We sell digital turnout decoders to model railway builders, who mostly fit their turnout drives from below a finished baseboard. We want to offer a micro servo with a mounting bracket that throws a turnout through the board.

1. Volume is 3,000 drives a year. The bare servo will also be sold on its own, in separate runs that may share its tooling. It is a cheap product.
2. It moves the turnout's tie bar 1.5 mm to each side of the middle. At either end it presses the blades home with 1.4 N for as long as the decoder sends pulses.
3. The tie bar normally lies 19 mm above the underside of the baseboard. On thick boards it may lie up to 80 mm above it. The drive must reach that far too, but may press less there.
4. Customers set the end positions by eye. An error of 1 mm at the tie bar may cost no more than half of the holding force.
5. Below the board there is room for 60 mm along the throw, 40 mm across it and 25 mm of depth, not counting the lead.
6. It is fixed from below with two 3 mm wood screws. The servo must come out of its bracket with a screwdriver.
7. The decoder supplies 4.8 to 6 V. At 5 V the drive may take 2.3 W at most, even when stalled.
8. Control is by pulses every 20 ms: 1.5 ms is the middle, and 1 and 2 ms turn the servo 45 degrees to either side.
9. The lead plugs onto three 0.64 mm square pins at 2.54 mm pitch and has at least 200 mm of free length.
10. If the blades jam, the drive must survive until someone switches it off.
11. It works indoors, in dry and dusty rooms.

**Design reasoning**

**What the tie bar asks of the servo**

The load is small: 1.4 N at the tie bar. The harder part is holding that force when the end position is set by eye. The link therefore needs some give, and the servo must overtravel to load it.

**Lay the servo on its side**

With the output shaft upright, the servo measures 20 mm from its mounting flange down to its back and 11.8 mm up to the top of the horn. That is 31.8 mm, and only 25 mm is allowed. I lay the shaft parallel to the board instead. The horn then swings in the plane of the throw, and one wire can rise from it straight to the tie bar, with no crank.

The shaft lies 6.2 mm below the board, so the tie bar is about 25 mm from it. The torque needed is 1.4 N × 25 mm = 0.035 N m.

**The wire is also the spring**

The wire's free length from the horn to the tie bar is about 30 mm. In 0.8 mm spring steel its stiffness is 3EI/L³ = 3 × 200,000 × 0.0201 / 30³ = 0.45 N/mm. A 1 mm setting error costs 0.45 N of the 1.4 N. The stress is 42 N mm / 0.0503 mm³ = 835 MPa, about half the yield of such wire.

- A 0.6 mm wire would see about 1,980 MPa and take a set.
- A 1 mm wire would lose 1.1 N per millimetre, which breaks the half-force limit.

I estimate 4.5 mm of spring at the tie bar, because the wire's anchorage flexes too, and up to 2 mm of lost motion. With 1.5 mm of blade travel that makes 8 mm, or 18 degrees each way.

The wire is a staple through two horn holes 5.4 mm apart. The outer hole takes about 1.4 × 30 / 5.4 = 8 N, and the inner one 1.4 N more. The wire is 122 mm long before bending, and the customer cuts it off above the tie bar.

The horn is pressed on its spline with 0.1 mm of interference. That is no more than the moulding tolerance, so the press alone could leave a horn loose. A 2 × 5 mm screw in its centre holds it and reaches 4.2 mm into the output gear. The wire crosses the hub 28 degrees off the arm's line, and so passes 2.6 mm beside the screw's axis. At 10 degrees it would pass 1 mm beside it and bar the screwdriver.

**Four small gear stages**

The motor is a bought 10 × 8 × 12 mm brushed type with 0.94 mN m at stall and 18,000 rpm. A train of 202:1 at an assumed 80% efficiency gives 0.94 × 202 × 0.8 = 152 mN m, or 0.15 N m at stall. I rate the output at 0.05 N m for long spells.

Three stages would save a gear. With the last stage kept at 2.7:1, the other two would need 8.6:1 each. A seven-tooth pinion then needs a 60-tooth wheel, 15 mm across even at module 0.25, and the case is 10.4 mm wide inside. Four stages of 7:30, 9:39, 8:32 and 7:19 keep every wheel within 10 mm. They stack on two axes 6 mm apart.

At stall the last teeth carry 0.15 N m / 4.4 mm, about 35 N. That stage gets module 0.45 and a face of 4.1 mm. The output gear is acetal, and the third gear is glass-filled nylon. The first two gears are plain PA6. The motor pinion is brass, hobbed and pressed on the shaft.

**Bearings, stops and position sensing**

Gears 1 and 3 run on a bought 1.2 × 14 mm needle roller, shut in between two blind seats. The second gear runs free on the shaft of the potentiometer that senses the output angle. The output gear is pressed onto the end of that shaft, and its 4.9 mm journal runs in a plain bore of the top case, 1.8 mm long.

A lug on the output gear meets two faces in the top case, 180 degrees apart in travel. At stall it presses with 0.15 N m / 4.05 mm = 37 N on 1.35 mm², or 27 MPa. On 6 V these stall loads rise by about a fifth.

**A three-part case around one deck**

The middle case carries a deck with the gears above it and the motor and potentiometer below. The top case closes the gears, and the bottom cover closes the board. Four 1.2 × 20 mm screws clamp all three together and hold 2.9 mm deep in the top case.

All three parts are injection moulded in PA6, as are the horn and the first two gears. The third gear is moulded in glass-filled PA6, the output gear in acetal and the lead's grommet in TPE. The bare servo uses the moulds too, but whether they pay is still to be costed. They ask for drafted walls of 0.7 to 0.9 mm and openings that all face the line of draw. The seams butt without seals, which is enough for a dry room but still to be tested with dust.

**An open bracket, printed**

With its lead grommet the servo is 24.4 mm long, so it cannot pass straight through a closed 23.5 mm window. The holder is therefore a U, open toward the baseboard. The servo goes in sideways with its lead attached, and the board closes the U.

Only the turnout drive uses this piece. At 3,000 a year I print it in PETG rather than cut a mould. It prints on its front face, so the beads run round the U and out into the feet. One 2 × 8 mm screw through a flange holds the servo and reaches 6.6 mm into the leg.

**Board, wires and lead**

A 0.8 mm FR4 board beside the motor's end compares the pulse with the potentiometer and drives the motor through a four-transistor bridge. Two wires go to the motor. Three go to the potentiometer in a loop about 18 mm long, so the board can be soldered outside the case. The three-core lead leaves through a grommet at the lower seam and ends in a bought three-way socket.

Holding 0.035 N m takes 0.22 mN m at the motor, or about 0.14 A with friction. In 11 ohm that makes 0.2 W of heat. The controller cuts the duty to a third after one second at stall, which leaves 0.15 A on 5 V.

**Order of assembly and service**

1. Press the pinion on the motor. Push the motor and potentiometer into the middle case from below, and screw down the potentiometer.
2. From above, fit the pin, the three gears, the output gear and the top case.
3. Lay in the soldered board and the grommet, close the cover and drive the four screws.
4. Slide the servo into the holder and drive the flange screw.
5. Slide the horn onto the staple and bend the wire over at both holes. With the servo at 1.5 ms, press the horn on with the wire upright, and drive its centre screw past the wire.

For service, unscrew the two feet and then the flange screw.

**Check against the brief**

- **Volume and cost:** not shown. The shared moulds must be costed over 3,000 drives a year and the bare servos, whose number I must still ask of the buyer.
- **Throw and 1.4 N:** the throw is met, with 18 of the 45 degrees available each way. The force isn't shown on 4.8 V: a third of the duty gives 0.036 N m there for the 0.035 needed, at an assumed 80% efficiency. That must be measured, or the holding duty raised.
- **Reach:** met. The wire ends about 93 mm above the underside. It leans 8.5 degrees forward, so its tip stands about 15 mm off line, and a thick board needs a wider opening or a straightened wire. The force up there is far lower.
- **1 mm setting error:** met, with 0.45 N lost of the 0.7 N allowed.
- **Room:** met, at 52 of 60 mm along, 36 of 40 mm across and 22 of 25 mm deep, including the wire's bent tail.
- **Fixing and removal:** met, with two 3.3 mm holes and one flange screw.
- **Power:** not shown. Nominal values leave only 0.01 W, so a motor just under 11 ohm breaks the limit. The controller must cap the stall current, or the motor's order must set a least resistance; to be tested across motors. 5 V / 11 ohm × 5 V = 2.27 W, plus 0.02 W for the electronics.
- **Pulses:** the stops lie at least 85 degrees from upright, so 45 fits. The controller's program is to be tested.
- **Lead:** met, with about 229 mm to the socket for the 200 asked, and three ways at 2.54 mm for 0.64 mm pins.
- **Jam:** to be tested. Blades stuck on the wrong side take the spring from 4.5 to 7.5 mm, to about 2.3 N and 0.06 N m. That is over the long-spell rating but well under stall. The wire then bears 2.3 × 30 / 0.0503 = 1,370 MPa, still under its yield. A jam may last for hours. With the duty cut to a third, the motor makes at most 2² / 11 = 0.36 W of heat on 6 V, and the output gear's teeth bear 62 × 0.06 / 0.18 = 21 MPa, a third of acetal's 65. Whether the warm gears stand that for hours must be shown on jammed blades before release. To keep within the 0.05 N m rating, the controller must also back the horn off, which it doesn't do yet.
- **Dry, dusty rooms:** open. The seams and the output journal are unsealed, and dust in the gears is to be tested. If it harms them, the seams need a lip and the journal a seal.

Weak spots:

- There is no brake. When the pulses stop, only friction in the gears and motor holds the blades.
- There is no clutch, so a forced horn loads the teeth directly. At stall on 6 V I estimate 62 MPa in the output gear's teeth, close to the 65 MPa that acetal bears; to be tested.

design.py (build123d, millimetres) builds the pieces and their assembly, and ends with product, the parts list, where each made piece names the folder of its shop programs. Part 1 of 2:

FILE: design.py
import math

from build123d import *


# Holder: a square U with a foot at each open end. X runs along it, Y back from its front face, Z up.
OPENING_L, OPENING_H = 23.5, 12
LEG_T, BAR_T, FOOT_T = 5.5, 2, 2
HOLDER_L, HOLDER_D, HOLDER_R = 52, 8, 0.5
OPENING_PLAY = 0.2  # the opening is 12 +0.3/0
HOLDER_H = BAR_T + OPENING_H + OPENING_PLAY
FOOT_HOLE_D, FOOT_HOLE_PITCH = 3.3, 44.5
FLANGE_SCREW_PITCH, FLANGE_PILOT_D = 28.2, 1.6
FLANGE_SCREW_D, FLANGE_SCREW_L = 2, 8

# Servo case. X runs along it, Z along the output shaft from the face of the flanges that bears on the holder.
CASE_L, CASE_W, CASE_R = 22.8, 11.8, 1.2
Z_BOTTOM, Z_LOWER_SEAM, Z_UPPER_SEAM, Z_TOP, Z_BOSS = -20, -14.5, -2.2, 3.6, 7.4
FLANGE_L, FLANGE_T, FLANGE_R, GUSSET_T = 32, 1.4, 1, 1
FLANGE_EYE_D, FLANGE_SLOT_W = 2.6, 1.9
BOSS_R, SMALL_BOSS_R, BOSS_EDGE_R, EDGE_R, SEAM = 5.75, 3.1, 1, 0.4, 0.15
WALL, GEAR_WALL, MIDDLE_WALL, INNER_R, POST_BLEND_R = 0.8, 0.7, 0.9, 0.3, 0.5
DRAFT, LONG_DRAFT = 1, 0.5  # degrees
PLAY, FLOAT, LEAD_IN, SEAT_LEAD_IN = 0.1, 0.2, 0.2, 0.1  # a side in a pilot, behind a trapped piece, chamfer, chamfer of a short bearing
CRUSH, CRUSH_R = 0.1, 0.4  # how far the motor seat's crush ribs stand into the can, and their radius
CASE_SCREW_X, CASE_SCREW_Y = CASE_L / 2 - CASE_R, CASE_W / 2 - CASE_R
CASE_SCREW_D, HEAD_NOTCH_R, HEAD_NOTCH_H = 1.2, 1.4, 0.7
CASE_SCREW_L, CASE_HOLE_D, CASE_PILOT_D, CASE_PILOT_L, POST_R = 20, 1.35, 0.95, 4.4, 1.25
Z_DECK, Z_UNDER_DECK, Z_SEATS = -4.6, -5.6, -8.4  # gear deck, and the seats below it
CORING_D, CORING_X, CORING_Y = 2, 0, -3.2
RIB_T, RIB_IN, RIB_X = 0.7, 0.7, -7.2  # ribs that trap the board and locate the bottom cover
PILOT_X, PILOT_IN, PILOT_H, PILOT_R = 8.5, 0.6, 0.8, 0.35  # ribs that locate the top case

# Gear train, 202 : 1, greased: module, pinion teeth and wheel teeth of each stage from the motor on
STAGES = [(0.3, 7, 30), (0.25, 9, 39), (0.3, 8, 32), (0.45, 7, 19)]
CENTRES = [5.55, 6, 6, 6]  # the last pair stands 0.15 wider than its pitch circles, which thickens its roots
PRESSURE_ANGLE, SHIFT = 20, 0.5  # the hobbed pinion's profile shift
# Pinion's addendum and tooth thickness, and wheel's addendum, in modules. Each contact ratio stays over 1 with all bearing play taken up
TEETH = [(1.4, 1.93, 0.55), (1.35, 1.85, 0.5), (1.3, 1.85, 0.55), (1.25, 1.75, 0.95)]
TIP_GAP, PINION_ROOT, WHEEL_ROOT, BACKLASH = 0.2, 0.4, 0.5, 0.1  # in modules
RATIOS = [wheel / pinion for _, pinion, wheel in STAGES]
OUTPUT_X = -5.5
PIN_X = OUTPUT_X + CENTRES[3]
MOTOR_X = PIN_X + CENTRES[0]
# Underside, wheel width and whole height of the three compound gears
COMPOUND = {1: (-4.3, 0.8, 2.7), 2: (-3.1, 1.2, 4.3), 3: (-1.5, 2.4, 6.9)}
END_FLOAT, BORE_PLAY = 0.1, 0.05  # at each end of a gear, and on the diameter of its bore
GATE_D, DIMPLE_D, DIMPLE_H, DIMPLE_X = 0.7, 1.3, 0.2, -2.9  # each gear's gate is sunk, outside its thrust face
PIN_D, PIN_L, Z_PIN, PIN_BOSS_D = 1.2, 14, -7.2, 2.6
PIN_L_UNDER = 0.2  # the pin lies between two blind seats, so it may be this much shorter than its length, and no longer
THRUST_R, THRUST_ANGLE = 1.9, 240  # the deck's horseshoe under the second gear
Z_PINION, PINION_H, PINION_BORE, PINION_CHAMFER = -4.7, 2.2, 0.985, 0.1

# Output gear and its stops
Z_OUTPUT, OUTPUT_FACE, OUTPUT_H = 1.3, 4.1, 8.9
OUTPUT_HUB_D, OUTPUT_RECESS_D, OUTPUT_RECESS_H, OUTPUT_DIMPLE_X = 3, 5.2, 2.4, -3.7
DRIVE_HOLE_L, DRIVE_HOLE_GRIP, DRIVE_RIB_R = 3, 0.02, 0.2  # the flatted hole for the potentiometer's shaft, and its half-round crush rib
SPLINE_D, SPLINE_TEETH, SPLINE_DEPTH, SPLINE_L, SPLINE_GRIP = 4.8, 20, 0.25, 2.6, 0.1
HORN_PILOT_D, HORN_PILOT_L = 1.6, 4.6
JOURNAL_D, JOURNAL_PLAY, COLLAR_D = 4.9, 0.12, 6.2
LUG_R, LUG_H, STOP_ANGLE = 4.8, 1.1, 20
LUG_ANGLE = 2 * 360 / STAGES[3][2]  # it fills two tooth gaps that never mesh
TRAVEL, MID_TRAVEL = 180, -113  # the horn's angle from +X in the middle of its travel, where the wire points at the baseboard

# Horn and throw wire
HORN_ANGLE = -26  # as drawn, with the wire laid beside the holder and its tip above the holder's lower face
Z_HORN, HORN_H, HORN_HUB_D, HORN_EDGE_R = 7.7, 4.1, 6.6, 0.3
ARM_T, ARM_ROOT_W, ARM_TIP_W, ARM_BLEND_R = 1.5, 4.8, 3.1, 3
HORN_HOLES, HORN_HOLE_D = (5.6, 8.3, 11), 1
HORN_RECESS_D, HORN_RECESS_H, HORN_BORE_D, HORN_SCREW_L = 4.6, 0.8, 2.3, 5
WIRE_D, WIRE_L, WIRE_TAIL_L, WIRE_CHAMFER = 0.8, 122, 4.5, 0.15
WIRE_TAIL_SLOPE, WIRE_SLOPE, WIRE_TAIL_SKEW, WIRE_SKEW = 30, 8.5, 20, 28  # degrees off the arm's face, and about the holes; the last leads the wire past the horn's screw
WIRE_BEND_R, WIRE_TOOL_ROOM = 1.2, 0.3  # both front bends are wrapped round a steel shoe that lies on the arm, and begin above its heel
STAPLE_SPREAD, STAPLE_PRELOAD = 0.24, 4  # the legs stand wider than the holes, and spring outward by so many degrees
TIE_BAR_REACH, TIE_BAR_NEWTONS = 25, 1.4  # where the turnout's tie bar lies, and the force that holds its blades

# Motor, size M10
MOTOR_D, MOTOR_FLATS, MOTOR_L, MOTOR_CAP_L, CAN_T = 10, 8, 12, 1.6, 0.4
MOTOR_NOSE_D, MOTOR_NOSE_H, MOTOR_SHAFT_D, MOTOR_SHAFT_L = 4, 0.6, 1, 3.1
MAGNET_BORE, ARMATURE_D, ARMATURE_L, COMMUTATOR_D = 6.8, 6.4, 6.5, 2
UNIT_PLAY, UNIT_FLOAT = 0.03, 0.05  # in the bushes of motor and potentiometer
TAG_W, TAG_T, TAG_H, MOTOR_TAG_Y = 1, 0.3, 1.2, 3.4
MOTOR_OHMS, MOTOR_RPM, MOTOR_STALL_NM, TRAIN_EFFICIENCY = 11, 18000, 0.00094, 0.8  # 2.36 mN m an ampere, on 0.45 A less 0.05 A of friction

# Potentiometer
POT_D, POT_H, POT_BUSH_D, POT_BUSH_H, POT_PEG_D, POT_PEG_H, POT_PEG_X = 9.2, 3.8, 2.1, 2.2, 1.4, 1.2, -3.2
POT_BUSH_GRIP, POT_COLLAR_D, POT_COLLAR_H = 0.03, 1.9, 0.3  # the bush is pressed into the deck, and the shaft's collar bears on its end
POT_SHAFT_D, POT_FLAT, POT_FLAT_L, POT_WIPER_D = 1.2, 0.9, 2, 7
POT_TAG_X, POT_TAG_PITCH, POT_OHMS = 3.2, 1.6, 5000
EAR_REACH, EAR_ANGLE, EAR_W, EAR_T, POT_SCREW_L, POT_PILOT_L = 5.9, 33, 2.4, 1.2, 4, 3.3
Z_POT = Z_SEATS - EAR_T + POT_H  # the ear bears on the case, and the front face stands clear of the deck
POT_SHAFT_L = Z_OUTPUT + DRIVE_HOLE_L - Z_POT  # the output gear is pressed home on its tip and on the shoulder of its flat

# Control board and inner wires
BOARD_X0, BOARD_X1, BOARD_W, BOARD_T, BOARD_CORNER = -9.7, 1.7, 9.6, 0.8, 1.8
LEAD_PAD_X, POT_PAD_X, WIRE_HOLE_X, WIRE_HOLE_D = -8.4, 0.3, 0.5, 0.6
MOTOR_WIRE_D, POT_WIRE_D, POT_LOOP_X = 0.7, 0.5, -8

# Lead, grommet and labels
CORE_D = 1.2
Z_BOARD = Z_LOWER_SEAM + CORE_D / 2 + BOARD_T  # the cores lie flat on their pads
GROMMET_W, GROMMET_H, GROMMET_OUT, GROMMET_R = 6, 3.2, 1.6, 0.6
NOTCH_W, NOTCH_H, GROMMET_IN = 5, 2.4, 0.6
SQUEEZE = 0.2  # share of the grommet's wall that the shut case presses onto the lead
LABEL_T, LABEL_L, LABEL_W, LABEL_R = 0.1, 15, 12, 0.5
OVAL_L, OVAL_W, OVAL_X = 13.4, 7, 1.6
LEAD_RUN = [(-17, 15.5, 8), (-21, 19, 8), (-26, 24, 8), (-34, 31, 7), (-43, 38, 6), (-52, 43, 5), (-61, 49, 4), (-70, 57, 4), (-79, 69, 4), (-86, 85, 4),
            (-88, 100, 4), (-87, 115, 4), (-81, 129, 4), (-70, 138, 4), (-59, 146, 4), (-45, 148, 4), (-28, 147, 4)]  # the flat lead stands on edge

# Servo socket, three ways at 2.54 for 0.64 square pins. X runs from its back to its mouth.
SOCKET_L, SOCKET_W, SOCKET_T, SOCKET_PITCH = 15, 7.8, 2.6, 2.54
SOCKET_GRIP_L, SOCKET_GRIP_W, SOCKET_GRIP_T = 4.8, 8, 3.6
WINDOW_X, WINDOW_L, LATCH_L, LATCH_SLIT, LATCH_SUNK, MOUTH_W = 8.4, 1.5, 4, 0.3, 0.2, 1.1
SOCKET_KEY = 0.6  # two bevelled edges key it in the decoder's shroud
CONTACT_W, CONTACT_T, CONTACT_X0, CONTACT_X1 = 1.7, 0.2, 1.5, 14.2
SOCKET_AT, SOCKET_HEADING = (-9.5, 142.5, SOCKET_GRIP_W / 2), -19

AXIS_Z = BAR_T + LABEL_T + CASE_W / 2
UP = (Align.CENTER, Align.CENTER, Align.MIN)
DOWN = (Align.CENTER, Align.CENTER, Align.MAX)


def polar(radius, degrees):
    return radius * math.cos(math.radians(degrees)), radius * math.sin(math.radians(degrees))


def lean(height, degrees):
    """How far a drafted wall moves in over that height."""
    return height * math.tan(math.radians(degrees))


def case_corners():
    return GridLocations(2 * CASE_SCREW_X, 2 * CASE_SCREW_Y, 2, 2)


def case_outline(inset=0.0):
    with BuildSketch(mode=Mode.PRIVATE) as outline:
        RectangleRounded(CASE_L - 2 * inset, CASE_W - 2 * inset, CASE_R - inset)
    return outline.sketch


def case_room(mouth, end, wall):
    """The drafted hollow of a case part from its open side, which leaves four corner posts for the screws."""
    with BuildPart(mode=Mode.PRIVATE) as room:
        extrude(Pos(Z=mouth) * case_outline(wall), amount=end - mouth, taper=LONG_DRAFT)
        with BuildSketch(Plane.XY.offset(end)), case_corners():
            Circle(POST_R + lean(abs(end - mouth), LONG_DRAFT))
        extrude(amount=mouth - end, taper=LONG_DRAFT, mode=Mode.SUBTRACT)
        fillet(room.edges().filter_by_position(Axis.Z, min(mouth, end) + INNER_R, max(mouth, end) - INNER_R), POST_BLEND_R)
        fillet(room.faces().sort_by_distance((0, 0, end))[0].edges(), INNER_R)
    return room.part


def motor_outline(more=0.0):
    with BuildSketch(mode=Mode.PRIVATE) as outline:
        Circle(MOTOR_D / 2 + more)
        Rectangle(MOTOR_FLATS + 2 * more, 2 * MOTOR_D, mode=Mode.INTERSECT)
    return outline.sketch


def sector(inner, outer, start, end):
    with BuildSketch(mode=Mode.PRIVATE) as outline:
        with BuildLine():
            for radius in (inner, outer):
                CenterArc((0, 0), radius, start, end - start)
            for angle in (start, end):
                Line(polar(inner, angle), polar(outer, angle))
        make_face()
    return outline.sketch


def involute(base, radius):
    """The angle, in radians, by which a flank has turned between its base circle and that radius."""
    angle = math.acos(min(base / radius, 1))
    return math.tan(angle) - angle


def involute_teeth(module, teeth, addendum, dedendum, thickness, root_round, first_tooth):
    """A spur gear's outline. Addendum, dedendum, tooth thickness and the depth of the round root are in modules; below the base circle the flanks run radially."""
    pitch = module * teeth / 2
    base, tip, root = pitch * math.cos(math.radians(PRESSURE_ANGLE)), pitch + addendum * module, pitch - dedendum * module
    half = lambda radius: math.degrees(thickness / teeth + involute(base, pitch) - involute(base, radius))
    foot = root + root_round * module
    start = max(base, foot)
    radii = [start + (tip - start) * (k / 4) ** 1.5 for k in range(5)]
    with BuildSketch(mode=Mode.PRIVATE) as outline:
        with BuildLine():
            for tooth in range(teeth):
                middle = first_tooth + 360 * tooth / teeth
                for side in (-1, 1):
                    Spline([polar(radius, middle + side * half(radius)) for radius in radii])
                    if foot < base:
                        Line(polar(foot, middle + side * half(base)), polar(base, middle + side * half(base)))
                CenterArc((0, 0), tip, middle - half(tip), 2 * half(tip))
                ThreePointArc(polar(foot, middle + half(foot)), polar(root, middle + 180 / teeth), polar(foot, middle + 360 / teeth - half(foot)))
        make_face()
    return outline.sketch


def pitch_gap(stage):
    """How far the pitch circles of that stage stand apart, in modules."""
    module, pinion, wheel = STAGES[stage]
    return CENTRES[stage] / module - (pinion + wheel) / 2


def pinion_teeth(stage, toward):
    """The pinion of that stage, with a tooth toward its wheel."""
    (module, teeth, _), (addendum, thickness, wheel_addendum) = STAGES[stage], TEETH[stage]
    return involute_teeth(module, teeth, addendum, wheel_addendum + TIP_GAP - pitch_gap(stage), thickness, PINION_ROOT, toward)


def wheel_teeth(stage, toward):
    """The wheel of that stage, with a gap toward its pinion. Its teeth fill the pinion's gaps but for the backlash."""
    (module, pinion, teeth), (pinion_addendum, pinion_thickness, addendum) = STAGES[stage], TEETH[stage]
    pitches = (pinion + teeth) / 2
    bases = pitches * math.cos(math.radians(PRESSURE_ANGLE))
    gain = 2 * pitches * (involute(bases, pitches + pitch_gap(stage)) - involute(bases, pitches))
    return involute_teeth(module, teeth, addendum, pinion_addendum + TIP_GAP - pitch_gap(stage), math.pi + gain - pinion_thickness - BACKLASH, WHEEL_ROOT, toward + 180 / teeth)


def spline_outline(diameter, first_tooth=0):
    """Servo output spline, 4.8 with 20 teeth."""
    step, tip, root = 360 / SPLINE_TEETH, diameter / 2, diameter / 2 - SPLINE_DEPTH
    tooth = ((root, -0.4), (tip, -0.12), (tip, 0.12), (root, 0.4))
    with BuildSketch(mode=Mode.PRIVATE) as outline:
        Polygon(*[polar(radius, first_tooth + (k + share) * step) for k in range(SPLINE_TEETH) for radius, share in tooth], align=None)
    return outline.sketch


def flatted_shaft(less=0.0):
    with BuildSketch(mode=Mode.PRIVATE) as outline:
        Circle((POT_SHAFT_D - less) / 2)
        with Locations((POT_FLAT - POT_SHAFT_D / 2, 0)):
            Rectangle(POT_SHAFT_D, POT_SHAFT_D, align=(Align.MIN, Align.CENTER), mode=Mode.SUBTRACT)
    return outline.sketch


def side_ribs(xs, outer, inner):
    """A rib on both long walls at each x, between two insets from the case's side."""
    with BuildSketch(mode=Mode.PRIVATE) as outline:
        with Locations([(x, 0) for x in xs]), GridLocations(0, CASE_W - outer - inner, 1, 2):
            Rectangle(RIB_T, inner - outer)
    return outline.sketch


def make_holder():
    with BuildPart() as holder:
        with BuildSketch(Plane.XZ) as profile:
            Rectangle(OPENING_L + 2 * LEG_T, HOLDER_H, align=(Align.CENTER, Align.MIN))
            with Locations((0, HOLDER_H)):
                Rectangle(HOLDER_L, FOOT_T, align=(Align.CENTER, Align.MAX))
            with Locations((0, BAR_T)):
                Rectangle(OPENING_L, OPENING_H + OPENING_PLAY, align=(Align.CENTER, Align.MIN), mode=Mode.SUBTRACT)
            fillet([corner for corner in profile.vertices() if corner not in profile.vertices().group_by(Axis.Y)[1]], HOLDER_R)
        extrude(amount=-HOLDER_D)
        with Locations((0, HOLDER_D / 2, HOLDER_H)), GridLocations(FOOT_HOLE_PITCH, 0, 2, 1):
            Hole(FOOT_HOLE_D / 2)
        with Locations(Plane.XZ), Locations((0, AXIS_Z)), GridLocations(FLANGE_SCREW_PITCH, 0, 2, 1):
            Hole(FLANGE_PILOT_D / 2)
    return holder.part


def make_top_case():
    ceiling, boss_ceiling = Z_TOP - GEAR_WALL, Z_BOSS - GEAR_WALL
    thrust = Z_OUTPUT + OUTPUT_FACE + FLOAT
    with BuildPart() as case:
        # Gear box, with its top sloping down to the tips of the flanges
        with BuildSketch():
            RectangleRounded(FLANGE_L, CASE_W, FLANGE_R)
        extrude(amount=Z_TOP, taper=DRAFT)
        with BuildSketch(Plane.XZ):
            Polygon((CASE_L / 2, Z_TOP), (FLANGE_L / 2, FLANGE_T), (FLANGE_L / 2, Z_TOP), align=None)
            mirror(about=Plane.YZ)
        extrude(amount=CASE_W, both=True, mode=Mode.SUBTRACT)
        fillet([edge for face in case.faces() if face.normal_at().Z > 0.5 for edge in face.edges() if not (edge.geom_type == GeomType.LINE and edge.center().Z > FLANGE_T + EDGE_R and abs(edge.center().Y) < 1)], EDGE_R)
        # Flanges between their gussets, each with an eye that is open to its tip
        with BuildSketch(Plane.XY.offset(FLANGE_T)):
            with GridLocations(CASE_L + CASE_W, 0, 2, 1):
                RectangleRounded(CASE_W, CASE_W - 2 * GUSSET_T, 2 * EDGE_R)
        extrude(amount=Z_TOP, mode=Mode.SUBTRACT)
        with BuildSketch():
            with GridLocations(FLANGE_SCREW_PITCH, 0, 2, 1):
                Circle(FLANGE_EYE_D / 2)
            with GridLocations(FLANGE_SCREW_PITCH + CASE_W, 0, 2, 1):
                Rectangle(CASE_W, FLANGE_SLOT_W)
        extrude(amount=FLANGE_T, mode=Mode.SUBTRACT)
        extrude(case_outline(), amount=Z_UPPER_SEAM, taper=DRAFT)
        # Bosses over the output gear and the last pinion
        for x, radius in ((OUTPUT_X, BOSS_R), (PIN_X, SMALL_BOSS_R)):
            with BuildSketch(Plane.XZ) as section:
                Polygon((x, ceiling), (x + radius, ceiling), (x + radius - lean(Z_BOSS - ceiling, DRAFT), Z_BOSS), (x, Z_BOSS), align=None)
                fillet(section.vertices().group_by(Axis.Y)[-1].sort_by(Axis.X)[-1], BOSS_EDGE_R)
            revolve(axis=Axis((x, 0, 0), (0, 0, 1)))
        # Room for the gears
        add(case_room(Z_UPPER_SEAM, ceiling, GEAR_WALL), mode=Mode.SUBTRACT)
        for x, radius in ((OUTPUT_X, BOSS_R - GEAR_WALL), (PIN_X, SMALL_BOSS_R - GEAR_WALL)):
            with BuildSketch(Plane.XZ) as section:
                Polygon((x, ceiling - INNER_R), (x + radius, ceiling - INNER_R), (x + radius - lean(Z_BOSS - ceiling, LONG_DRAFT), boss_ceiling), (x, boss_ceiling), align=None)
                fillet(section.vertices().group_by(Axis.Y)[-1].sort_by(Axis.X)[-1], INNER_R)
            revolve(axis=Axis((x, 0, 0), (0, 0, 1)), mode=Mode.SUBTRACT)
        # Pilot holes of the case screws
        with Locations(Location((0, 0, Z_UPPER_SEAM), (180, 0, 0))), case_corners():
            CounterSinkHole(CASE_PILOT_D / 2, CASE_SCREW_D / 2, CASE_PILOT_L)
        # The output gear's plain bearing in a collar all round, and the two stops for its lug
        shut = 180 - (TRAVEL + LUG_ANGLE) / 2
        with BuildSketch(Plane.XY.offset(thrust)), Locations((OUTPUT_X, 0)):
            Circle(COLLAR_D / 2)
            for start in (-shut, shut - STOP_ANGLE):
                add(sector(JOURNAL_D / 2, BOSS_R - GEAR_WALL / 2, start, start + STOP_ANGLE))
        extrude(amount=boss_ceiling - thrust)
        with Locations(Location((OUTPUT_X, 0, thrust), (180, 0, 0))):
            CounterSinkHole((JOURNAL_D + JOURNAL_PLAY) / 2, (JOURNAL_D + JOURNAL_PLAY) / 2 + SEAT_LEAD_IN, Z_BOSS - thrust)
        # Blind seat for the centre pin, which is shut in between this and the deck's whether it sits tight or not
        seat = COMPOUND[3][0] + COMPOUND[3][2] + END_FLOAT
        with Locations((PIN_X, 0, seat)):
            Cylinder(PIN_BOSS_D / 2, boss_ceiling - seat, align=UP)
        with Locations(Location((PIN_X, 0, seat), (180, 0, 0))):
            CounterSinkHole(PIN_D / 2, PIN_D / 2 + SEAT_LEAD_IN, Z_PIN + PIN_L + END_FLOAT - seat)
    return case.part


def make_middle_case():
    height, depth = Z_UPPER_SEAM - Z_LOWER_SEAM, Z_SEATS - Z_LOWER_SEAM
    with BuildPart() as case:
        extrude(Pos(Z=Z_LOWER_SEAM) * case_outline(), amount=height, taper=LONG_DRAFT)
        chamfer(case.edges().group_by(Axis.Z)[0] + case.edges().group_by(Axis.Z)[-1], SEAM)
        # Well for the first two stages, with four ribs that are joined to the posts and enter the top case as pilots
        add(case_room(Z_UPPER_SEAM, Z_DECK, GEAR_WALL), mode=Mode.SUBTRACT)
        for x in (PILOT_X + RIB_T / 2, PILOT_X):
            extrude(Pos(Z=Z_DECK) * side_ribs((-x, x), WALL / 2, GEAR_WALL + PLAY + PILOT_IN), amount=Z_UPPER_SEAM - Z_DECK)
        # Each pilot's outer corner is rounded to clear the blend between the top case's post and wall
        with BuildSketch(Plane.XY.offset(Z_UPPER_SEAM)) as pilots:
            add(side_ribs((-PILOT_X, PILOT_X), GEAR_WALL + PLAY, GEAR_WALL + PLAY + PILOT_IN))
            fillet(pilots.vertices().group_by(lambda corner: abs(corner.X) + abs(corner.Y))[-1], PILOT_R)
        extrude(amount=PILOT_H)
        chamfer(case.edges().group_by(Axis.Z)[-1], LEAD_IN)
        # Thrust faces of the first and second gears
        with Locations((PIN_X, 0, Z_DECK)):
            Cylinder(PIN_BOSS_D / 2, COMPOUND[1][0] - END_FLOAT - Z_DECK, align=UP)
        horseshoe = sector(POT_SHAFT_D / 2, THRUST_R, 180 - THRUST_ANGLE / 2, 180 + THRUST_ANGLE / 2)
        extrude(Pos(OUTPUT_X, 0, Z_DECK) * horseshoe, amount=COMPOUND[2][0] - END_FLOAT - Z_DECK, dir=(0, 0, 1))
        # Room below, with corner posts and the lead-in of the potentiometer's seat
        add(case_room(Z_LOWER_SEAM, Z_SEATS, MIDDLE_WALL), mode=Mode.SUBTRACT)
        with Locations((OUTPUT_X, 0, Z_SEATS)):
            Cone(POT_D / 2 + PLAY + LEAD_IN, POT_D / 2, PLAY + LEAD_IN, align=UP, mode=Mode.SUBTRACT)
            Cylinder(POT_D / 2 + PLAY + LEAD_IN, INNER_R, align=DOWN, mode=Mode.SUBTRACT)
        # A partition and two ribs for the board to lie on; the ribs run through the lead-in
        with BuildSketch(Plane.XY.offset(Z_SEATS + LEAD_IN)):
            with Locations((MOTOR_X - MOTOR_FLATS / 2, 0)):
                Rectangle(MIDDLE_WALL + 0.1, CASE_W - WALL, align=(Align.MAX, Align.CENTER))
            with Locations((RIB_X, 0)), GridLocations(0, CASE_W - MIDDLE_WALL - RIB_IN - WALL / 2, 1, 2):
                Rectangle(2 * RIB_T, MIDDLE_WALL + RIB_IN - WALL / 2)
        extrude(amount=Z_BOARD - Z_SEATS - LEAD_IN, taper=LONG_DRAFT)
        # Motor pocket: drafted up to a straight seat with six crush ribs
        extrude(Pos(MOTOR_X, 0, Z_LOWER_SEAM) * motor_outline(PLAY + lean(depth, LONG_DRAFT)), amount=depth, taper=LONG_DRAFT, mode=Mode.SUBTRACT)
        with BuildSketch(Plane(origin=(MOTOR_X, 0, Z_SEATS))):
            add(motor_outline(PLAY / 2))
            with PolarLocations(MOTOR_D / 2 + CRUSH_R - CRUSH, 4, 45):
                Circle(CRUSH_R, mode=Mode.SUBTRACT)
            with GridLocations(MOTOR_FLATS + 2 * (CRUSH_R - CRUSH), 0, 2, 1):
                Circle(CRUSH_R, mode=Mode.SUBTRACT)
        extrude(amount=Z_UNDER_DECK - Z_SEATS, mode=Mode.SUBTRACT)
        # Potentiometer seat with its drafted way in between the ribs, the pilot hole for its screw and a cored pocket
        with Locations((OUTPUT_X, 0, Z_SEATS)):
            Cylinder(POT_D / 2 + PLAY, Z_UNDER_DECK - Z_SEATS, align=UP, mode=Mode.SUBTRACT)
            Cone(POT_D / 2 + PLAY + lean(depth, LONG_DRAFT), POT_D / 2 + PLAY, depth, align=DOWN, mode=Mode.SUBTRACT)
            with Locations(Pos(*polar(EAR_REACH, EAR_ANGLE)) * Rot(X=180)):
                CounterSinkHole(CASE_PILOT_D / 2, CASE_SCREW_D / 2, POT_PILOT_L)
        with BuildSketch(Plane.XY.offset(Z_SEATS)), Locations((CORING_X, CORING_Y)):
            Circle(CORING_D / 2)
        extrude(amount=Z_UNDER_DECK - Z_SEATS, taper=DRAFT, mode=Mode.SUBTRACT)
        # Holes in the deck for the motor's nose, the potentiometer's bush and peg, and the centre pin
        for x, diameter in ((MOTOR_X, MOTOR_NOSE_D + PLAY), (OUTPUT_X, POT_BUSH_D - POT_BUSH_GRIP), (OUTPUT_X + POT_PEG_X, POT_PEG_D + PLAY)):
            with Locations(Location((x, 0, Z_UNDER_DECK), (180, 0, 0))):
                CounterSinkHole(diameter / 2, diameter / 2 + LEAD_IN, Z_UPPER_SEAM - Z_UNDER_DECK)
        with Locations((PIN_X, 0, COMPOUND[1][0] - END_FLOAT)):
            CounterSinkHole(PIN_D / 2, PIN_D / 2 + LEAD_IN, COMPOUND[1][0] - END_FLOAT - Z_PIN)
        # Drafted holes for the case screws
        with BuildSketch(Plane.XY.offset(Z_LOWER_SEAM)), case_corners():
            Circle(CASE_HOLE_D / 2 + lean(height, LONG_DRAFT))
        extrude(amount=height, taper=LONG_DRAFT, mode=Mode.SUBTRACT)
        with Locations((-CASE_L / 2, 0, Z_LOWER_SEAM)):  # half of the grommet's notch
            Box(4 * WALL, NOTCH_W, NOTCH_H, mode=Mode.SUBTRACT)
    return case.part


def make_bottom_cover():
    floor = Z_BOTTOM + WALL
    with BuildPart() as cover:
        extrude(Pos(Z=Z_LOWER_SEAM) * case_outline(), amount=Z_BOTTOM - Z_LOWER_SEAM, taper=DRAFT)
        fillet(cover.faces().sort_by(Axis.Z)[0].edges(), EDGE_R)
        add(case_room(Z_LOWER_SEAM, floor, MIDDLE_WALL), mode=Mode.SUBTRACT)
        with BuildSketch(Plane.XY.offset(floor)):  # pads behind the notches
            with case_corners():
                Circle(HEAD_NOTCH_R + WALL)
            add(case_outline(WALL / 2), mode=Mode.INTERSECT)
        extrude(amount=HEAD_NOTCH_H)
        # Four ribs trap the board and enter the middle case as pilots
        for top, inset in ((Z_LOWER_SEAM, WALL / 2), (Z_BOARD - BOARD_T - FLOAT, MIDDLE_WALL + PLAY)):
            extrude(Pos(Z=floor) * side_ribs((RIB_X, BOARD_X1 - RIB_T / 2), inset, MIDDLE_WALL + PLAY + RIB_IN), amount=top - floor, taper=LONG_DRAFT)
        # The motor's end cap stands in a recess, and a post keeps it from backing out
        extrude(Pos(MOTOR_X, 0, Z_LOWER_SEAM) * motor_outline(1.5 * PLAY), amount=Z_UNDER_DECK - MOTOR_L - FLOAT - Z_LOWER_SEAM, mode=Mode.SUBTRACT)
        with BuildSketch(Plane.XY.offset(floor)), Locations((MOTOR_X, 0)):
            Circle(WALL)
        extrude(amount=Z_UNDER_DECK - MOTOR_L - MOTOR_NOSE_H - FLOAT - floor, taper=DRAFT)
        # Corner notches for the screw heads
        with BuildSketch(Plane.XY.offset(Z_BOTTOM)):
            with GridLocations(2 * (CASE_SCREW_X + HEAD_NOTCH_R), 2 * (CASE_SCREW_Y + HEAD_NOTCH_R), 2, 2):
                RectangleRounded(4 * HEAD_NOTCH_R, 4 * HEAD_NOTCH_R, HEAD_NOTCH_R)
        extrude(amount=HEAD_NOTCH_H, mode=Mode.SUBTRACT)
        with case_corners():
            Hole(CASE_HOLE_D / 2, -Z_BOTTOM)
        with Locations((-CASE_L / 2, 0, Z_LOWER_SEAM)):
            Box(4 * WALL, NOTCH_W, NOTCH_H, mode=Mode.SUBTRACT)
    return cover.part


def make_motor_pinion():
    with BuildPart() as pinion:
        extrude(pinion_teeth(0, 180), amount=PINION_H)
        with Locations(Rot(180, 0, 0)):
            CounterSinkHole(PINION_BORE / 2, PINION_BORE / 2 + PINION_CHAMFER, PINION_H, 90)
    return pinion.part


def compound_gear(number, wheel_toward, pinion_toward, shaft):
    """The wheel of one stage with the pinion of the next on top of it; it runs free on its shaft."""
    _, face, height = COMPOUND[number]
    with BuildPart() as gear:
        extrude(wheel_teeth(number - 1, wheel_toward), amount=face)
        extrude(Pos(Z=face) * pinion_teeth(number, pinion_toward), amount=height - face)
        with Locations(Rot(180, 0, 0)):
            CounterSinkHole((shaft + BORE_PLAY) / 2, (shaft + BORE_PLAY) / 2 + SEAT_LEAD_IN, height)
        with Locations((DIMPLE_X, 0)):
            Cylinder(DIMPLE_D / 2, DIMPLE_H, align=UP, mode=Mode.SUBTRACT)
    return gear.part


def make_first_gear():
    return compound_gear(1, 0, 180, PIN_D)


def make_second_gear():
    return compound_gear(2, 0, 0, POT_SHAFT_D)


def make_third_gear():
    return compound_gear(3, 180, 180, PIN_D)


def make_output_gear():
    """Last wheel, journal, spline and stop lug in one, as it stands in the middle of its travel: the lug away from the pinion and the flat toward it.
    A crush rib holds the potentiometer's flat against the hole's, free of play."""
    lug_start, lug_end = 180 - LUG_ANGLE / 2, 180 + LUG_ANGLE / 2
    with BuildPart() as gear:
        extrude(wheel_teeth(3, 0), amount=OUTPUT_FACE)
        Cylinder(JOURNAL_D / 2, OUTPUT_H - SPLINE_L, align=UP)
        extrude(Pos(Z=OUTPUT_H - SPLINE_L) * spline_outline(SPLINE_D, MID_TRAVEL), amount=SPLINE_L)
        with Locations((0, 0, OUTPUT_H)):
            Cylinder(SPLINE_D, SPLINE_DEPTH, align=DOWN, mode=Mode.SUBTRACT)
            Cone((SPLINE_D - SPLINE_GRIP) / 2 - SPLINE_DEPTH, SPLINE_D / 2 - 2 * SPLINE_DEPTH, SPLINE_DEPTH, align=DOWN)
            CounterSinkHole(HORN_PILOT_D / 2, HORN_BORE_D / 2, HORN_PILOT_L)
        extrude(sector(COLLAR_D / 2 + FLOAT, LUG_R, lug_start, lug_end), amount=OUTPUT_FACE + LUG_H, dir=(0, 0, 1))
        with BuildSketch():
            Circle(OUTPUT_RECESS_D / 2)
            Circle(OUTPUT_HUB_D / 2, mode=Mode.SUBTRACT)
        extrude(amount=OUTPUT_RECESS_H, mode=Mode.SUBTRACT)
        with Locations((OUTPUT_DIMPLE_X, 0)):
            Cylinder(DIMPLE_D / 2, DIMPLE_H, align=UP, mode=Mode.SUBTRACT)
        # The hole is round up to the shoulder of the shaft's flat, and flatted from there to its floor
        with Locations(Rot(180, 0, 0)):
            CounterSinkHole(POT_SHAFT_D / 2, POT_SHAFT_D / 2 + LEAD_IN, DRIVE_HOLE_L - POT_FLAT_L)
        with BuildSketch(Plane.XY.offset(DRIVE_HOLE_L)):
            add(flatted_shaft(DRIVE_HOLE_GRIP))
            with Locations((-POT_SHAFT_D / 2, 0)):
                Circle(DRIVE_RIB_R, mode=Mode.SUBTRACT)
        extrude(amount=-POT_FLAT_L, mode=Mode.SUBTRACT)
    return gear.part


def make_horn():
    """Single arm with three holes, pressed on the spline in any of its 20 places and held by a centre screw."""
    with BuildPart() as horn:
        Cylinder(HORN_HUB_D / 2, HORN_H - ARM_T, align=UP)
        with BuildSketch(Plane.XY.offset(HORN_H)) as arm:
            Circle(HORN_HUB_D / 2)
            Polygon((0, -ARM_ROOT_W / 2), (HORN_HOLES[-1], -ARM_TIP_W / 2), (HORN_HOLES[-1], ARM_TIP_W / 2), (0, ARM_ROOT_W / 2), align=None)
            with Locations((HORN_HOLES[-1], 0)):
                Circle(ARM_TIP_W / 2)
            fillet(arm.vertices().filter_by_position(Axis.X, 0, HORN_HUB_D / 2), ARM_BLEND_R)
        extrude(amount=-ARM_T)
        fillet(horn.faces().sort_by(Axis.Z)[-1].edges() + horn.faces().sort_by(Axis.Z)[0].edges(), HORN_EDGE_R)
        extrude(spline_outline(SPLINE_D - SPLINE_GRIP), amount=Z_OUTPUT + OUTPUT_H - Z_HORN, mode=Mode.SUBTRACT)
        Cone((SPLINE_D + SPLINE_GRIP) / 2, SPLINE_D / 2 - 2 * SPLINE_DEPTH, 2 * SPLINE_DEPTH, align=UP, mode=Mode.SUBTRACT)
        with Locations((0, 0, HORN_H)):
            CounterBoreHole(HORN_BORE_D / 2, HORN_RECESS_D / 2, HORN_RECESS_H)
        with Locations([(x, 0, HORN_H) for x in HORN_HOLES]):
            Hole(HORN_HOLE_D / 2)
    return horn.part


def wire_bend(angle):
    """The step through one bend, for a frame with X along the wire and Y toward the inside of the bend."""
    return Pos(Y=WIRE_BEND_R) * Rot(Z=angle) * Pos(Y=-WIRE_BEND_R)


def wire_step(runs):
    """The step from one end of these runs to the other."""
    step = Location()
    for straight, turn, bend in runs:
        step *= Pos(X=straight) * Rot(X=turn) * wire_bend(bend)
    return step


def wire_course(bent_over=True):
    """The frame at the wire's tail, and (straight, turn, bend) for each run: in at the horn's outer hole, along the back of the arm and out at the inner hole.
    Until it is bent over it is a plain staple. Its long leg is held still for that, and the short end swings round with the horn on it."""
    through, behind = ARM_T + WIRE_TOOL_ROOM, HORN_HOLES[-1] - HORN_HOLES[0] + STAPLE_SPREAD - 2 * WIRE_BEND_R
    runs = [(WIRE_TAIL_L, 0, 90 - WIRE_TAIL_SLOPE), (through, 180 + WIRE_TAIL_SKEW, 90), (behind, 0, 90), (through, 180 + WIRE_SKEW, 90 - WIRE_SLOPE)]
    lengths = [straight + WIRE_BEND_R * math.radians(bend) for straight, _, bend in runs]
    runs.append((WIRE_L - sum(lengths), 0, 0))
    outer_hole = Location(Plane((HORN_HOLES[-1] + STAPLE_SPREAD / 2, 0, HORN_H - ARM_T), x_dir=(0, 0, -1), z_dir=(0, 1, 0)))
    tail = outer_hole * wire_step([runs[0], (through, 180 + WIRE_TAIL_SKEW, 0)]).inverse()
    if bent_over:
        return tail, runs
    staple = [(lengths[0] + through, 0, 90), (behind, 0, 90), (WIRE_L - sum(lengths[:3]), 180 + WIRE_SKEW, 0)]
    return tail * wire_step(runs) * wire_step(staple).inverse(), staple


def wire_path(bent_over=True):
    frame, runs = wire_course(bent_over)
    with BuildLine(mode=Mode.PRIVATE) as path:
        for straight, turn, bend in runs:
            start, frame = frame, frame * Pos(X=straight) * Rot(X=turn)
            Line(start.position, frame.position)
            if bend:
                ThreePointArc([(frame * wire_bend(share * bend)).position for share in (0, 0.5, 1)])
                frame *= wire_bend(bend)
    return path.wire()


def spring_wire(path):
    with BuildPart() as wire:
        with BuildSketch(Plane(path @ 0, z_dir=path % 0)):
            Circle(WIRE_D / 2)
        sweep(path=path)
        chamfer(wire.faces().filter_by(GeomType.PLANE).edges(), WIRE_CHAMFER)
    return wire.part


def make_throw_wire():
    return spring_wire(wire_path())


def make_grommet():
    """X runs into the case from the outside of its wall. The neck is higher than its notch, so that it grips the lead."""
    with BuildPart() as grommet:
        for start, length in ((0, -GROMMET_OUT), (MIDDLE_WALL + PLAY, GROMMET_IN)):
            with BuildSketch(Plane.YZ.offset(start)):
                RectangleRounded(GROMMET_W, GROMMET_H, GROMMET_R)
            extrude(amount=length)
        fillet(grommet.faces().sort_by(Axis.X)[0].edges(), EDGE_R)
        with BuildSketch(Plane.YZ):
            Rectangle(NOTCH_W - 2 * PLAY, CORE_D + (NOTCH_H - CORE_D) / (1 - SQUEEZE))
        extrude(amount=MIDDLE_WALL + PLAY)
        with BuildSketch(Plane.YZ):
            SlotOverall(3 * CORE_D, CORE_D)
        extrude(amount=2 * GROMMET_OUT, both=True, mode=Mode.SUBTRACT)
    return grommet.part


def board_outline():
    half = BOARD_W / 2
    return [(BOARD_X0, BOARD_CORNER - half), (BOARD_X0 + BOARD_CORNER, -half), (BOARD_X1, -half), (BOARD_X1, half), (BOARD_X0 + BOARD_CORNER, half), (BOARD_X0, half - BOARD_CORNER)]


def make_control_board():
    with BuildPart() as board:
        with BuildSketch():
            Polygon(*board_outline(), align=None)
            with Locations((WIRE_HOLE_X, 0)), GridLocations(0, 2 * MOTOR_TAG_Y, 1, 2):
                Circle(WIRE_HOLE_D / 2, mode=Mode.SUBTRACT)
        extrude(amount=BOARD_T)
    return board.part


def make_side_label():
    with BuildPart() as label:
        with BuildSketch():
            RectangleRounded(LABEL_L, LABEL_W, LABEL_R)
        extrude(amount=LABEL_T)
    return label.part


def make_inspection_label():
    with BuildPart() as label:
        with BuildSketch():
            Ellipse(OVAL_L / 2, OVAL_W / 2)
        extrude(amount=LABEL_T)
    return label.part


def make_motor_can():
    """Drawn can with its front bush and two arc magnets; the front face is at z = 0."""
    length = MOTOR_L - MOTOR_CAP_L
    with BuildPart() as can:
        extrude(motor_outline(), amount=-length)
        chamfer(can.faces().sort_by(Axis.Z)[-1].edges(), LEAD_IN)
        Cylinder(MOTOR_NOSE_D / 2, MOTOR_NOSE_H, align=UP)
        with Locations((0, 0, -CAN_T)):
            Cylinder(MAGNET_BORE / 2, length, align=DOWN, mode=Mode.SUBTRACT)
        extrude(Pos(Z=-length) * motor_outline(-CAN_T), amount=MOTOR_CAP_L, mode=Mode.SUBTRACT)
        Hole((MOTOR_SHAFT_D + UNIT_PLAY) / 2)
    return can.part


def make_motor_end_cap():
    """Brush carrier with the rear bush and two solder tags."""
    with BuildPart() as cap:
        extrude(Pos(Z=-MOTOR_L) * motor_outline(), amount=MOTOR_CAP_L)
        with Locations((0, 0, -MOTOR_L)):
            Cylinder(MOTOR_NOSE_D / 2, MOTOR_NOSE_H, align=DOWN)
            with GridLocations(0, 2 * MOTOR_TAG_Y, 1, 2):
                Box(TAG_W, TAG_T, TAG_H, align=DOWN)
            Cylinder((MOTOR_SHAFT_D + UNIT_PLAY) / 2, MOTOR_CAP_L, align=UP, mode=Mode.SUBTRACT)
    return cap.part


def make_motor_rotor():
    """Shaft, three-pole armature and commutator."""
    with BuildPart() as rotor:
        with Locations((0, 0, MOTOR_SHAFT_L)):
            Cylinder(MOTOR_SHAFT_D / 2, MOTOR_SHAFT_L + MOTOR_L - UNIT_FLOAT, align=DOWN)
        with Locations((0, 0, -CAN_T - UNIT_FLOAT)):
            Cylinder(COMMUTATOR_D / 2, MOTOR_L - MOTOR_CAP_L - CAN_T - 2 * UNIT_FLOAT, align=DOWN)
        with BuildSketch(Plane.XY.offset(-3 * CAN_T)):
            Circle(ARMATURE_D / 2)
            with PolarLocations(ARMATURE_D / 2, 3):
                Rectangle(ARMATURE_D / 2, 2 * CAN_T, mode=Mode.SUBTRACT)
        extrude(amount=-ARMATURE_L)
    return rotor.part


def make_potentiometer():
    """Body with its bush, locating peg, fixing ear and three tags; the front face is at z = 0. The wiper is in the middle of its track when the shaft's flat faces +X, toward the tags."""
    with BuildPart() as body:
        Cylinder(POT_D / 2, POT_H, align=DOWN)
        chamfer(body.edges().filter_by(GeomType.CIRCLE), LEAD_IN)
        Cylinder(POT_BUSH_D / 2, POT_BUSH_H, align=UP)
        chamfer(body.faces().sort_by(Axis.Z)[-1].edges(), SEAT_LEAD_IN)
        with BuildSketch(Plane.XY.offset(-POT_H)):
            SlotCenterPoint(polar(EAR_REACH * 3 / 4, EAR_ANGLE), polar(EAR_REACH, EAR_ANGLE), EAR_W)
            with Locations(polar(EAR_REACH, EAR_ANGLE)):
                Circle(CASE_HOLE_D / 2, mode=Mode.SUBTRACT)
        extrude(amount=EAR_T)
        with Locations((POT_PEG_X, 0)):
            Cylinder(POT_PEG_D / 2, POT_PEG_H, align=UP)
        with Locations((POT_TAG_X, 0, -POT_H)), GridLocations(0, POT_TAG_PITCH, 1, 3):
            Box(TAG_T, TAG_W, TAG_H, align=DOWN)
        with Locations((0, 0, -POT_H / 2)):
            Cylinder(POT_WIPER_D / 2 + LEAD_IN, POT_H / 4 + 2 * UNIT_FLOAT, mode=Mode.SUBTRACT)
        Hole((POT_SHAFT_D + UNIT_PLAY) / 2)
    return body.part


def make_potentiometer_shaft():
    """Steel shaft with the wiper's disc. Its collar hands the push of fitting the horn to the bush, past the wiper."""
    shoulder = POT_SHAFT_L - POT_FLAT_L
    with BuildPart() as shaft:
        with Locations((0, 0, shoulder)):
            Cylinder(POT_SHAFT_D / 2, shoulder + POT_H, align=DOWN)
        extrude(Pos(Z=shoulder) * flatted_shaft(), amount=POT_FLAT_L)
        chamfer(shaft.faces().sort_by(Axis.Z)[-1].edges(), SEAT_LEAD_IN)
        with Locations((0, 0, POT_BUSH_H)):
            Cylinder(POT_COLLAR_D / 2, POT_COLLAR_H, align=UP)
        with Locations((0, 0, -POT_H / 2)):
            Cylinder(POT_WIPER_D / 2, POT_H / 4)
    return shaft.part


def make_centre_pin():
    with BuildPart() as pin:
        Cylinder(PIN_D / 2, PIN_L, align=UP)
        chamfer(pin.edges().filter_by(GeomType.CIRCLE), PIN_D / 10)
    return pin.part


def tapping_screw(diameter, length):
    """Cross-recessed pan head screw for plastics."""
    head_r, head_h, point = 0.95 * diameter, 0.83 * diameter, 0.8 * diameter
    with BuildPart() as screw:
        with BuildSketch(Plane.XZ) as section:
            Polygon((0, -length), (diameter / 10, -length), (diameter / 2, point - length), (diameter / 2, 0), (head_r, 0), (head_r, head_h), (0, head_h), align=None)
            fillet(section.vertices().group_by(Axis.Y)[-1].sort_by(Axis.X)[-1], head_h / 2)
        revolve(axis=Axis.Z)
        for plane in (Plane.XZ, Plane.YZ):
            with BuildSketch(plane):
                Polygon((-0.6 * diameter, head_h), (-diameter / 5, head_h / 4), (diameter / 5, head_h / 4), (0.6 * diameter, head_h), align=None)
            extrude(amount=diameter / 8, both=True, mode=Mode.SUBTRACT)
    return screw.part


def make_case_screw():
    return tapping_screw(CASE_SCREW_D, CASE_SCREW_L)


def make_potentiometer_screw():
    return tapping_screw(CASE_SCREW_D, POT_SCREW_L)


def make_flange_screw():
    return tapping_screw(FLANGE_SCREW_D, FLANGE_SCREW_L)


def make_horn_screw():
    return tapping_screw(FLANGE_SCREW_D, HORN_SCREW_L)

def make_socket_housing():
    """It stands on edge, with its latch tongues toward -Y."""
    face = Plane.XZ.offset(SOCKET_T / 2)
    skin = (SOCKET_T - CONTACT_W) / 2
    with BuildPart() as housing:
        with BuildSketch(Plane.YZ) as nose:
            Rectangle(SOCKET_T, SOCKET_W)
            chamfer(nose.vertices().group_by(Axis.X)[-1], SOCKET_KEY)
        extrude(amount=SOCKET_L)
        with BuildSketch(Plane.YZ), Locations((-SOCKET_T / 2, 0)):
            RectangleRounded(SOCKET_GRIP_T, SOCKET_GRIP_W, LATCH_SLIT, align=(Align.MIN, Align.CENTER))
        extrude(amount=SOCKET_GRIP_L)
        with BuildSketch(Plane.YZ), GridLocations(0, SOCKET_PITCH, 1, 3):
            Rectangle(CONTACT_W, CONTACT_W)
        extrude(amount=CONTACT_X1, mode=Mode.SUBTRACT)
        with BuildSketch(Plane.YZ.offset(SOCKET_L)), GridLocations(0, SOCKET_PITCH, 1, 3):
            Rectangle(MOUTH_W + 0.4, MOUTH_W + 0.4)
        extrude(amount=CONTACT_X1 - SOCKET_L, taper=20, mode=Mode.SUBTRACT)
        with BuildSketch(face), GridLocations(0, SOCKET_PITCH, 1, 3):
            with Locations((WINDOW_X, 0)):
                Rectangle(WINDOW_L, CONTACT_W)
            with Locations((WINDOW_X - (WINDOW_L + LATCH_L) / 2, 0)), GridLocations(0, CONTACT_W - LATCH_SLIT, 1, 2):
                Rectangle(LATCH_L, LATCH_SLIT)
        extrude(amount=-skin, mode=Mode.SUBTRACT)
        # The tongues lie sunk, and both edges are relieved beside them
        with BuildSketch(face), Locations((WINDOW_X - (WINDOW_L + LATCH_L) / 2, 0)), GridLocations(0, SOCKET_PITCH, 1, 3):
            Rectangle(LATCH_L, CONTACT_W)
        extrude(amount=-LATCH_SUNK, mode=Mode.SUBTRACT)
        with BuildSketch(face), Locations((SOCKET_GRIP_L, 0)), GridLocations(0, SOCKET_W, 1, 2):
            Rectangle(WINDOW_X + WINDOW_L / 2 - SOCKET_GRIP_L, CONTACT_W, align=(Align.MIN, Align.CENTER))
        extrude(amount=-skin, mode=Mode.SUBTRACT)
    return housing.part


def make_socket_contact():
    """Crimp barrel and contact box, with a raised latch that stands in the housing's window."""
    with BuildPart() as contact:
        with BuildSketch(Plane.YZ.offset(CONTACT_X0)):
            Rectangle(CONTACT_W, CONTACT_W)
            Rectangle(CONTACT_W - 2 * CONTACT_T, CONTACT_W - 2 * CONTACT_T, mode=Mode.SUBTRACT)
        extrude(amount=CONTACT_X1 - CONTACT_X0)
        with Locations((CONTACT_X0 + SOCKET_GRIP_L / 2, -CONTACT_W / 2, 0)):
            Box(2 * (WINDOW_X - WINDOW_L / 2 - CONTACT_X0) - SOCKET_GRIP_L, 2 * CONTACT_T, 2 * CONTACT_W, mode=Mode.SUBTRACT)
        with Locations((WINDOW_X, -CONTACT_W / 2, 0)):
            Box(WINDOW_L - PLAY, 3 * CONTACT_T / 2, CONTACT_W - 2 * CONTACT_T, align=(Align.CENTER, Align.MAX, Align.CENTER))
    return contact.part


if __name__ == "__main__":
    servo = Location((0, 0, AXIS_Z), (90, 0, 0))
    socket = Pos(SOCKET_AT) * Rot(Z=SOCKET_HEADING)
    turns = [(HORN_ANGLE - MID_TRAVEL) * math.prod(-ratio for ratio in RATIOS[stage:]) for stage in range(5)]  # motor, gears 1 to 3, output
    motor, pot = servo * Pos(MOTOR_X, 0, Z_UNDER_DECK), servo * Pos(OUTPUT_X, 0, Z_POT)
    horn = servo * Pos(OUTPUT_X, 0, Z_HORN) * Rot(Z=HORN_ANGLE)
    label_z = (Z_LOWER_SEAM + Z_UPPER_SEAM) / 2
    side = servo * Pos(0, lean(label_z - Z_LOWER_SEAM, LONG_DRAFT) - CASE_W / 2, label_z) * Rot(X=90 - LONG_DRAFT)
    case_screw, contact = make_case_screw(), make_socket_contact()
    assembly = Compound(children=[
        Location() * make_holder(),  # Holder-1
        servo * make_top_case(),  # Top case-1
        servo * make_middle_case(),  # Middle case-1
        servo * make_bottom_cover(),  # Bottom cover-1
        motor * make_motor_can(),  # Motor can-1
        motor * make_motor_end_cap(),  # Motor end cap-1
        motor * Rot(Z=turns[0]) * make_motor_rotor(),  # Motor rotor-1
        servo * Pos(MOTOR_X, 0, Z_PINION) * Rot(Z=turns[0]) * make_motor_pinion(),  # Motor pinion-1
        servo * Pos(PIN_X, 0, Z_PIN) * make_centre_pin(),  # Centre pin-1
        servo * Pos(PIN_X, 0, COMPOUND[1][0]) * Rot(Z=turns[1]) * make_first_gear(),  # First gear-1
        servo * Pos(OUTPUT_X, 0, COMPOUND[2][0]) * Rot(Z=turns[2]) * make_second_gear(),  # Second gear-1
        servo * Pos(PIN_X, 0, COMPOUND[3][0]) * Rot(Z=turns[3]) * make_third_gear(),  # Third gear-1
        servo * Pos(OUTPUT_X, 0, Z_OUTPUT) * Rot(Z=turns[4]) * make_output_gear(),  # Output gear-1
        pot * make_potentiometer(),  # Potentiometer-1
        pot * Rot(Z=turns[4]) * make_potentiometer_shaft(),  # Potentiometer shaft-1
        pot * Pos(*polar(EAR_REACH, EAR_ANGLE), -POT_H) * Rot(X=180) * make_potentiometer_screw(),  # Potentiometer screw-1
        servo * Pos(Z=Z_BOARD) * Rot(X=180) * make_control_board(),  # Control board-1
        servo * Pos(-CASE_L / 2, 0, Z_LOWER_SEAM) * make_grommet(),  # Grommet-1
        *[servo * corner * Pos(Z=Z_BOTTOM + HEAD_NOTCH_H) * Rot(X=180) * case_screw for corner in case_corners().local_locations],  # Case screw
        side * make_side_label(),  # Side label-1
        servo * Pos(OVAL_X, 0, Z_BOTTOM) * Rot(X=180) * make_inspection_label(),  # Inspection label-1
        servo * Pos(FLANGE_SCREW_PITCH / 2, 0, FLANGE_T) * make_flange_screw(),  # Flange screw-1
        horn * make_horn(),  # Horn-1
        horn * make_throw_wire(),  # Throw wire-1
        horn * Pos(Z=HORN_H - HORN_RECESS_H) * make_horn_screw(),  # Horn screw-1
        socket * make_socket_housing(),  # Socket housing-1
        *[socket * Pos(Z=way * SOCKET_PITCH) * contact for way in (1, 0, -1)],  # Socket contact
    ])

    def at(place, *point):
        return [round(v, 3) for v in (place * Pos(*point)).position]

    def way(place, *direction):
        return [round(v, 3) for v in (place * Pos(*direction)).position - place.position]

    def lead_core(side, colour):
        """From its pad on the board, through the grommet, to its crimp in the socket."""
        y, outward = side * CORE_D, way(servo, -1, 0, 0)
        inside = [["frame", at(servo, x, y, Z_LOWER_SEAM), outward] for x in (LEAD_PAD_X, -CASE_L / 2 - GROMMET_OUT)]
        course = [Vector(point) for point in (at(servo, -CASE_L / 2, 0, Z_LOWER_SEAM), *LEAD_RUN, SOCKET_AT)]
        run = [["frame", list(point + (0, 0, y)), list((after - before).normalized())] for before, point, after in zip(course, course[1:], course[2:])]
        crimp = [["frame", at(socket, x, 0, side * SOCKET_PITCH), way(socket, 1, 0, 0)] for x in (0, SOCKET_GRIP_L)]
        return {"d": CORE_D, "finish": f"{colour} plastic", "through": inside + run + crimp}

    def motor_wire(side, colour):
        y, tag_z, bend = side * MOTOR_TAG_Y, Z_UNDER_DECK - MOTOR_L - TAG_H + TAG_T, 3 * MOTOR_WIRE_D
        return {"d": MOTOR_WIRE_D, "finish": f"{colour} plastic", "through": [
            *[["frame", at(servo, WIRE_HOLE_X, y, z), back] for z in (Z_BOARD - BOARD_T, tag_z + bend)],
            *[["frame", at(servo, x, y, tag_z), way(servo, 1, 0, 0)] for x in (WIRE_HOLE_X + bend, MOTOR_X - TAG_W / 2)]]}

    def pot_wire(side, colour):
        """From its tag to its pad in a loop 18 long, so that the board is soldered outside the case and lifts off the potentiometer's screw."""
        y, upper, lower = side * POT_TAG_PITCH, Z_POT - POT_H - POT_WIRE_D / 2, Z_BOARD + POT_WIRE_D / 2
        bend = (upper - lower) / 2
        course = [(OUTPUT_X + POT_TAG_X - TAG_T / 2, upper, (-1, 0, 0)), (POT_LOOP_X, upper, (-1, 0, 0)), (POT_LOOP_X - bend, upper - bend, (0, 0, -1)),
                  (POT_LOOP_X, lower, (1, 0, 0)), (POT_PAD_X, lower, (1, 0, 0))]
        return {"d": POT_WIRE_D, "finish": f"{colour} plastic", "through": [["frame", at(servo, x, y, z), way(servo, *heading)] for x, z, heading in course]}

    front, back = way(servo, 0, 0, 1), way(servo, 0, 0, -1)
    low, high = (MID_TRAVEL + end * TRAVEL / 2 - HORN_ANGLE for end in (-1, 1))
    upright = -90 - WIRE_SKEW - HORN_ANGLE  # the wire stands square to the holder's length
    tip, leg = wire_path() @ 1, wire_path() % 1
    aim = Vector(*polar(1, WIRE_SKEW), 0)  # from the tie bar back to the horn, in the plane of the throw
    tie_bar = at(horn, *(tip - leg * ((tip.dot(aim) + TIE_BAR_REACH) / leg.dot(aim))))
    reduction = math.prod(RATIOS)
    MOTOR, POT = "DC motor M10, 10 x 8 x 12, 5 V, 18000 rpm, 0.45 A at stall", "servo potentiometer 5 kOhm, 9.2 mm, 220 degrees centred on the flat of its hardened steel shaft"
    SOCKET = "servo lead socket, 3 ways at 2.54, with gilt crimp contacts, 3 A"
    product = {
        "name": "Micro servo turnout drive",
        "yearly": 3000,  # drives; the servo's moulds and dies also serve the servos that are sold on their own
        "pieces": {
            "Holder": {"folder": "holder", "material": "PETG", "finish": "#e2cc1e plastic"},
            "Top case": {"folder": "top_case", "material": "PA6", "finish": "black plastic"},
            "Middle case": {"folder": "middle_case", "material": "PA6", "finish": "black plastic"},
            "Bottom cover": {"folder": "bottom_cover", "material": "PA6", "finish": "black plastic"},
            "Motor pinion": {"folder": "motor_pinion", "material": "brass C360", "finish": "brass"},
            "First gear": {"folder": "first_gear", "material": "PA6", "finish": "white plastic"},
            "Second gear": {"folder": "second_gear", "material": "PA6", "finish": "white plastic"},
            "Third gear": {"folder": "third_gear", "material": "PA6-GF30", "finish": "white plastic"},
            "Output gear": {"folder": "output_gear", "material": "acetal (POM)", "finish": "white plastic"},
            "Horn": {"folder": "horn", "material": "PA6", "finish": "white plastic"},
            "Throw wire": {"folder": "throw_wire", "material": "spring steel", "finish": "steel", "set": True},
            "Grommet": {"folder": "grommet", "material": "TPE", "finish": "black rubber"},
            "Control board": {"folder": "control_board", "material": "FR4", "finish": "green plastic"},
            "Side label": {"folder": "side_label", "material": "PET", "finish": "white plastic"},
            "Inspection label": {"folder": "inspection_label", "material": "PET", "finish": "white plastic"},
            "Motor can": {"bought": MOTOR, "material": "steel", "finish": "zinc steel", "grams": 2.2},
            "Motor end cap": {"bought": MOTOR, "material": "PA6", "finish": "black plastic", "grams": 0.2},
            "Motor rotor": {"bought": MOTOR, "material": "steel", "finish": "copper", "grams": 1.1},
            "Potentiometer": {"bought": POT, "material": "PBT-GF30", "finish": "green plastic", "grams": 0.5},
            "Potentiometer shaft": {"bought": POT, "material": "stainless steel 420", "finish": "steel", "grams": 0.2},
            "Centre pin": {"bought": f"needle roller {PIN_D} x {PIN_L}, hardened and ground, length 0/-{PIN_L_UNDER}", "material": "bearing steel 100Cr6", "finish": "steel", "grams": 0.12},
            "Case screw": {"bought": f"TAPPING {CASE_SCREW_D}x{CASE_SCREW_L}"},
            "Potentiometer screw": {"bought": f"TAPPING {CASE_SCREW_D}x{POT_SCREW_L}"},
            "Flange screw": {"bought": f"TAPPING {FLANGE_SCREW_D}x{FLANGE_SCREW_L}"},
            "Horn screw": {"bought": f"TAPPING {FLANGE_SCREW_D}x{HORN_SCREW_L}"},
            "Socket housing": {"bought": SOCKET, "material": "PBT-GF30", "finish": "black plastic", "grams": 0.3},
            "Socket contact": {"bought": SOCKET, "material": "phosphor bronze", "finish": "gold", "grams": 0.08},
        },
        "bodies": {
            "frame": ["Holder-1"],
            "output": ["Output gear-1", "Potentiometer shaft-1", "Horn-1", "Throw wire-1", "Horn screw-1"],
            "third gear": ["Third gear-1"],
            "second gear": ["Second gear-1"],
            "first gear": ["First gear-1"],
            "rotor": ["Motor rotor-1", "Motor pinion-1"],
        },
        "joins": [
            ["Motor can-1", "Middle case-1", "press"],
            ["Potentiometer-1", "Middle case-1", "press"],
            ["Motor pinion-1", "Motor rotor-1", "press"],
            ["Output gear-1", "Potentiometer shaft-1", "press"],
            ["Horn-1", "Output gear-1", "press"],
            ["Side label-1", "Middle case-1", "glue"],  # both labels are self-adhesive
            ["Inspection label-1", "Bottom cover-1", "glue"],
        ],
        "joints": [
            {"name": "output", "type": "hinge", "on": "frame", "moves": "output", "at": at(servo, OUTPUT_X, 0, Z_BOSS - GEAR_WALL), "axis": front, "range": [low, high]},
            {"name": "third gear", "type": "hinge", "on": "frame", "moves": "third gear", "at": at(servo, PIN_X, 0, COMPOUND[3][0] + COMPOUND[3][1]), "axis": front},
            {"name": "second gear", "type": "hinge", "on": "frame", "moves": "second gear", "at": at(servo, OUTPUT_X, 0, COMPOUND[2][0] + COMPOUND[2][1]), "axis": front},
            {"name": "first gear", "type": "hinge", "on": "frame", "moves": "first gear", "at": at(servo, PIN_X, 0, COMPOUND[1][0] + COMPOUND[1][1]), "axis": front},
            {"name": "rotor", "type": "hinge", "on": "frame", "moves": "rotor", "at": at(motor, 0, 0, 0), "axis": front},
        ],
        "stops": [{"joint": "output", "at": end, "between": ["Output gear-1", "Top case-1"]} for end in (low, high)],
        "couples": [
            {"follows": "third gear", "drive": "output", "ratio": -RATIOS[3], "between": ["Third gear-1", "Output gear-1"]},
            {"follows": "second gear", "drive": "third gear", "ratio": -RATIOS[2], "between": ["Second gear-1", "Third gear-1"]},
            {"follows": "first gear", "drive": "second gear", "ratio": -RATIOS[1], "between": ["First gear-1", "Second gear-1"]},
            {"follows": "rotor", "drive": "first gear", "ratio": -RATIOS[0], "between": ["Motor pinion-1", "First gear-1"]},
        ],
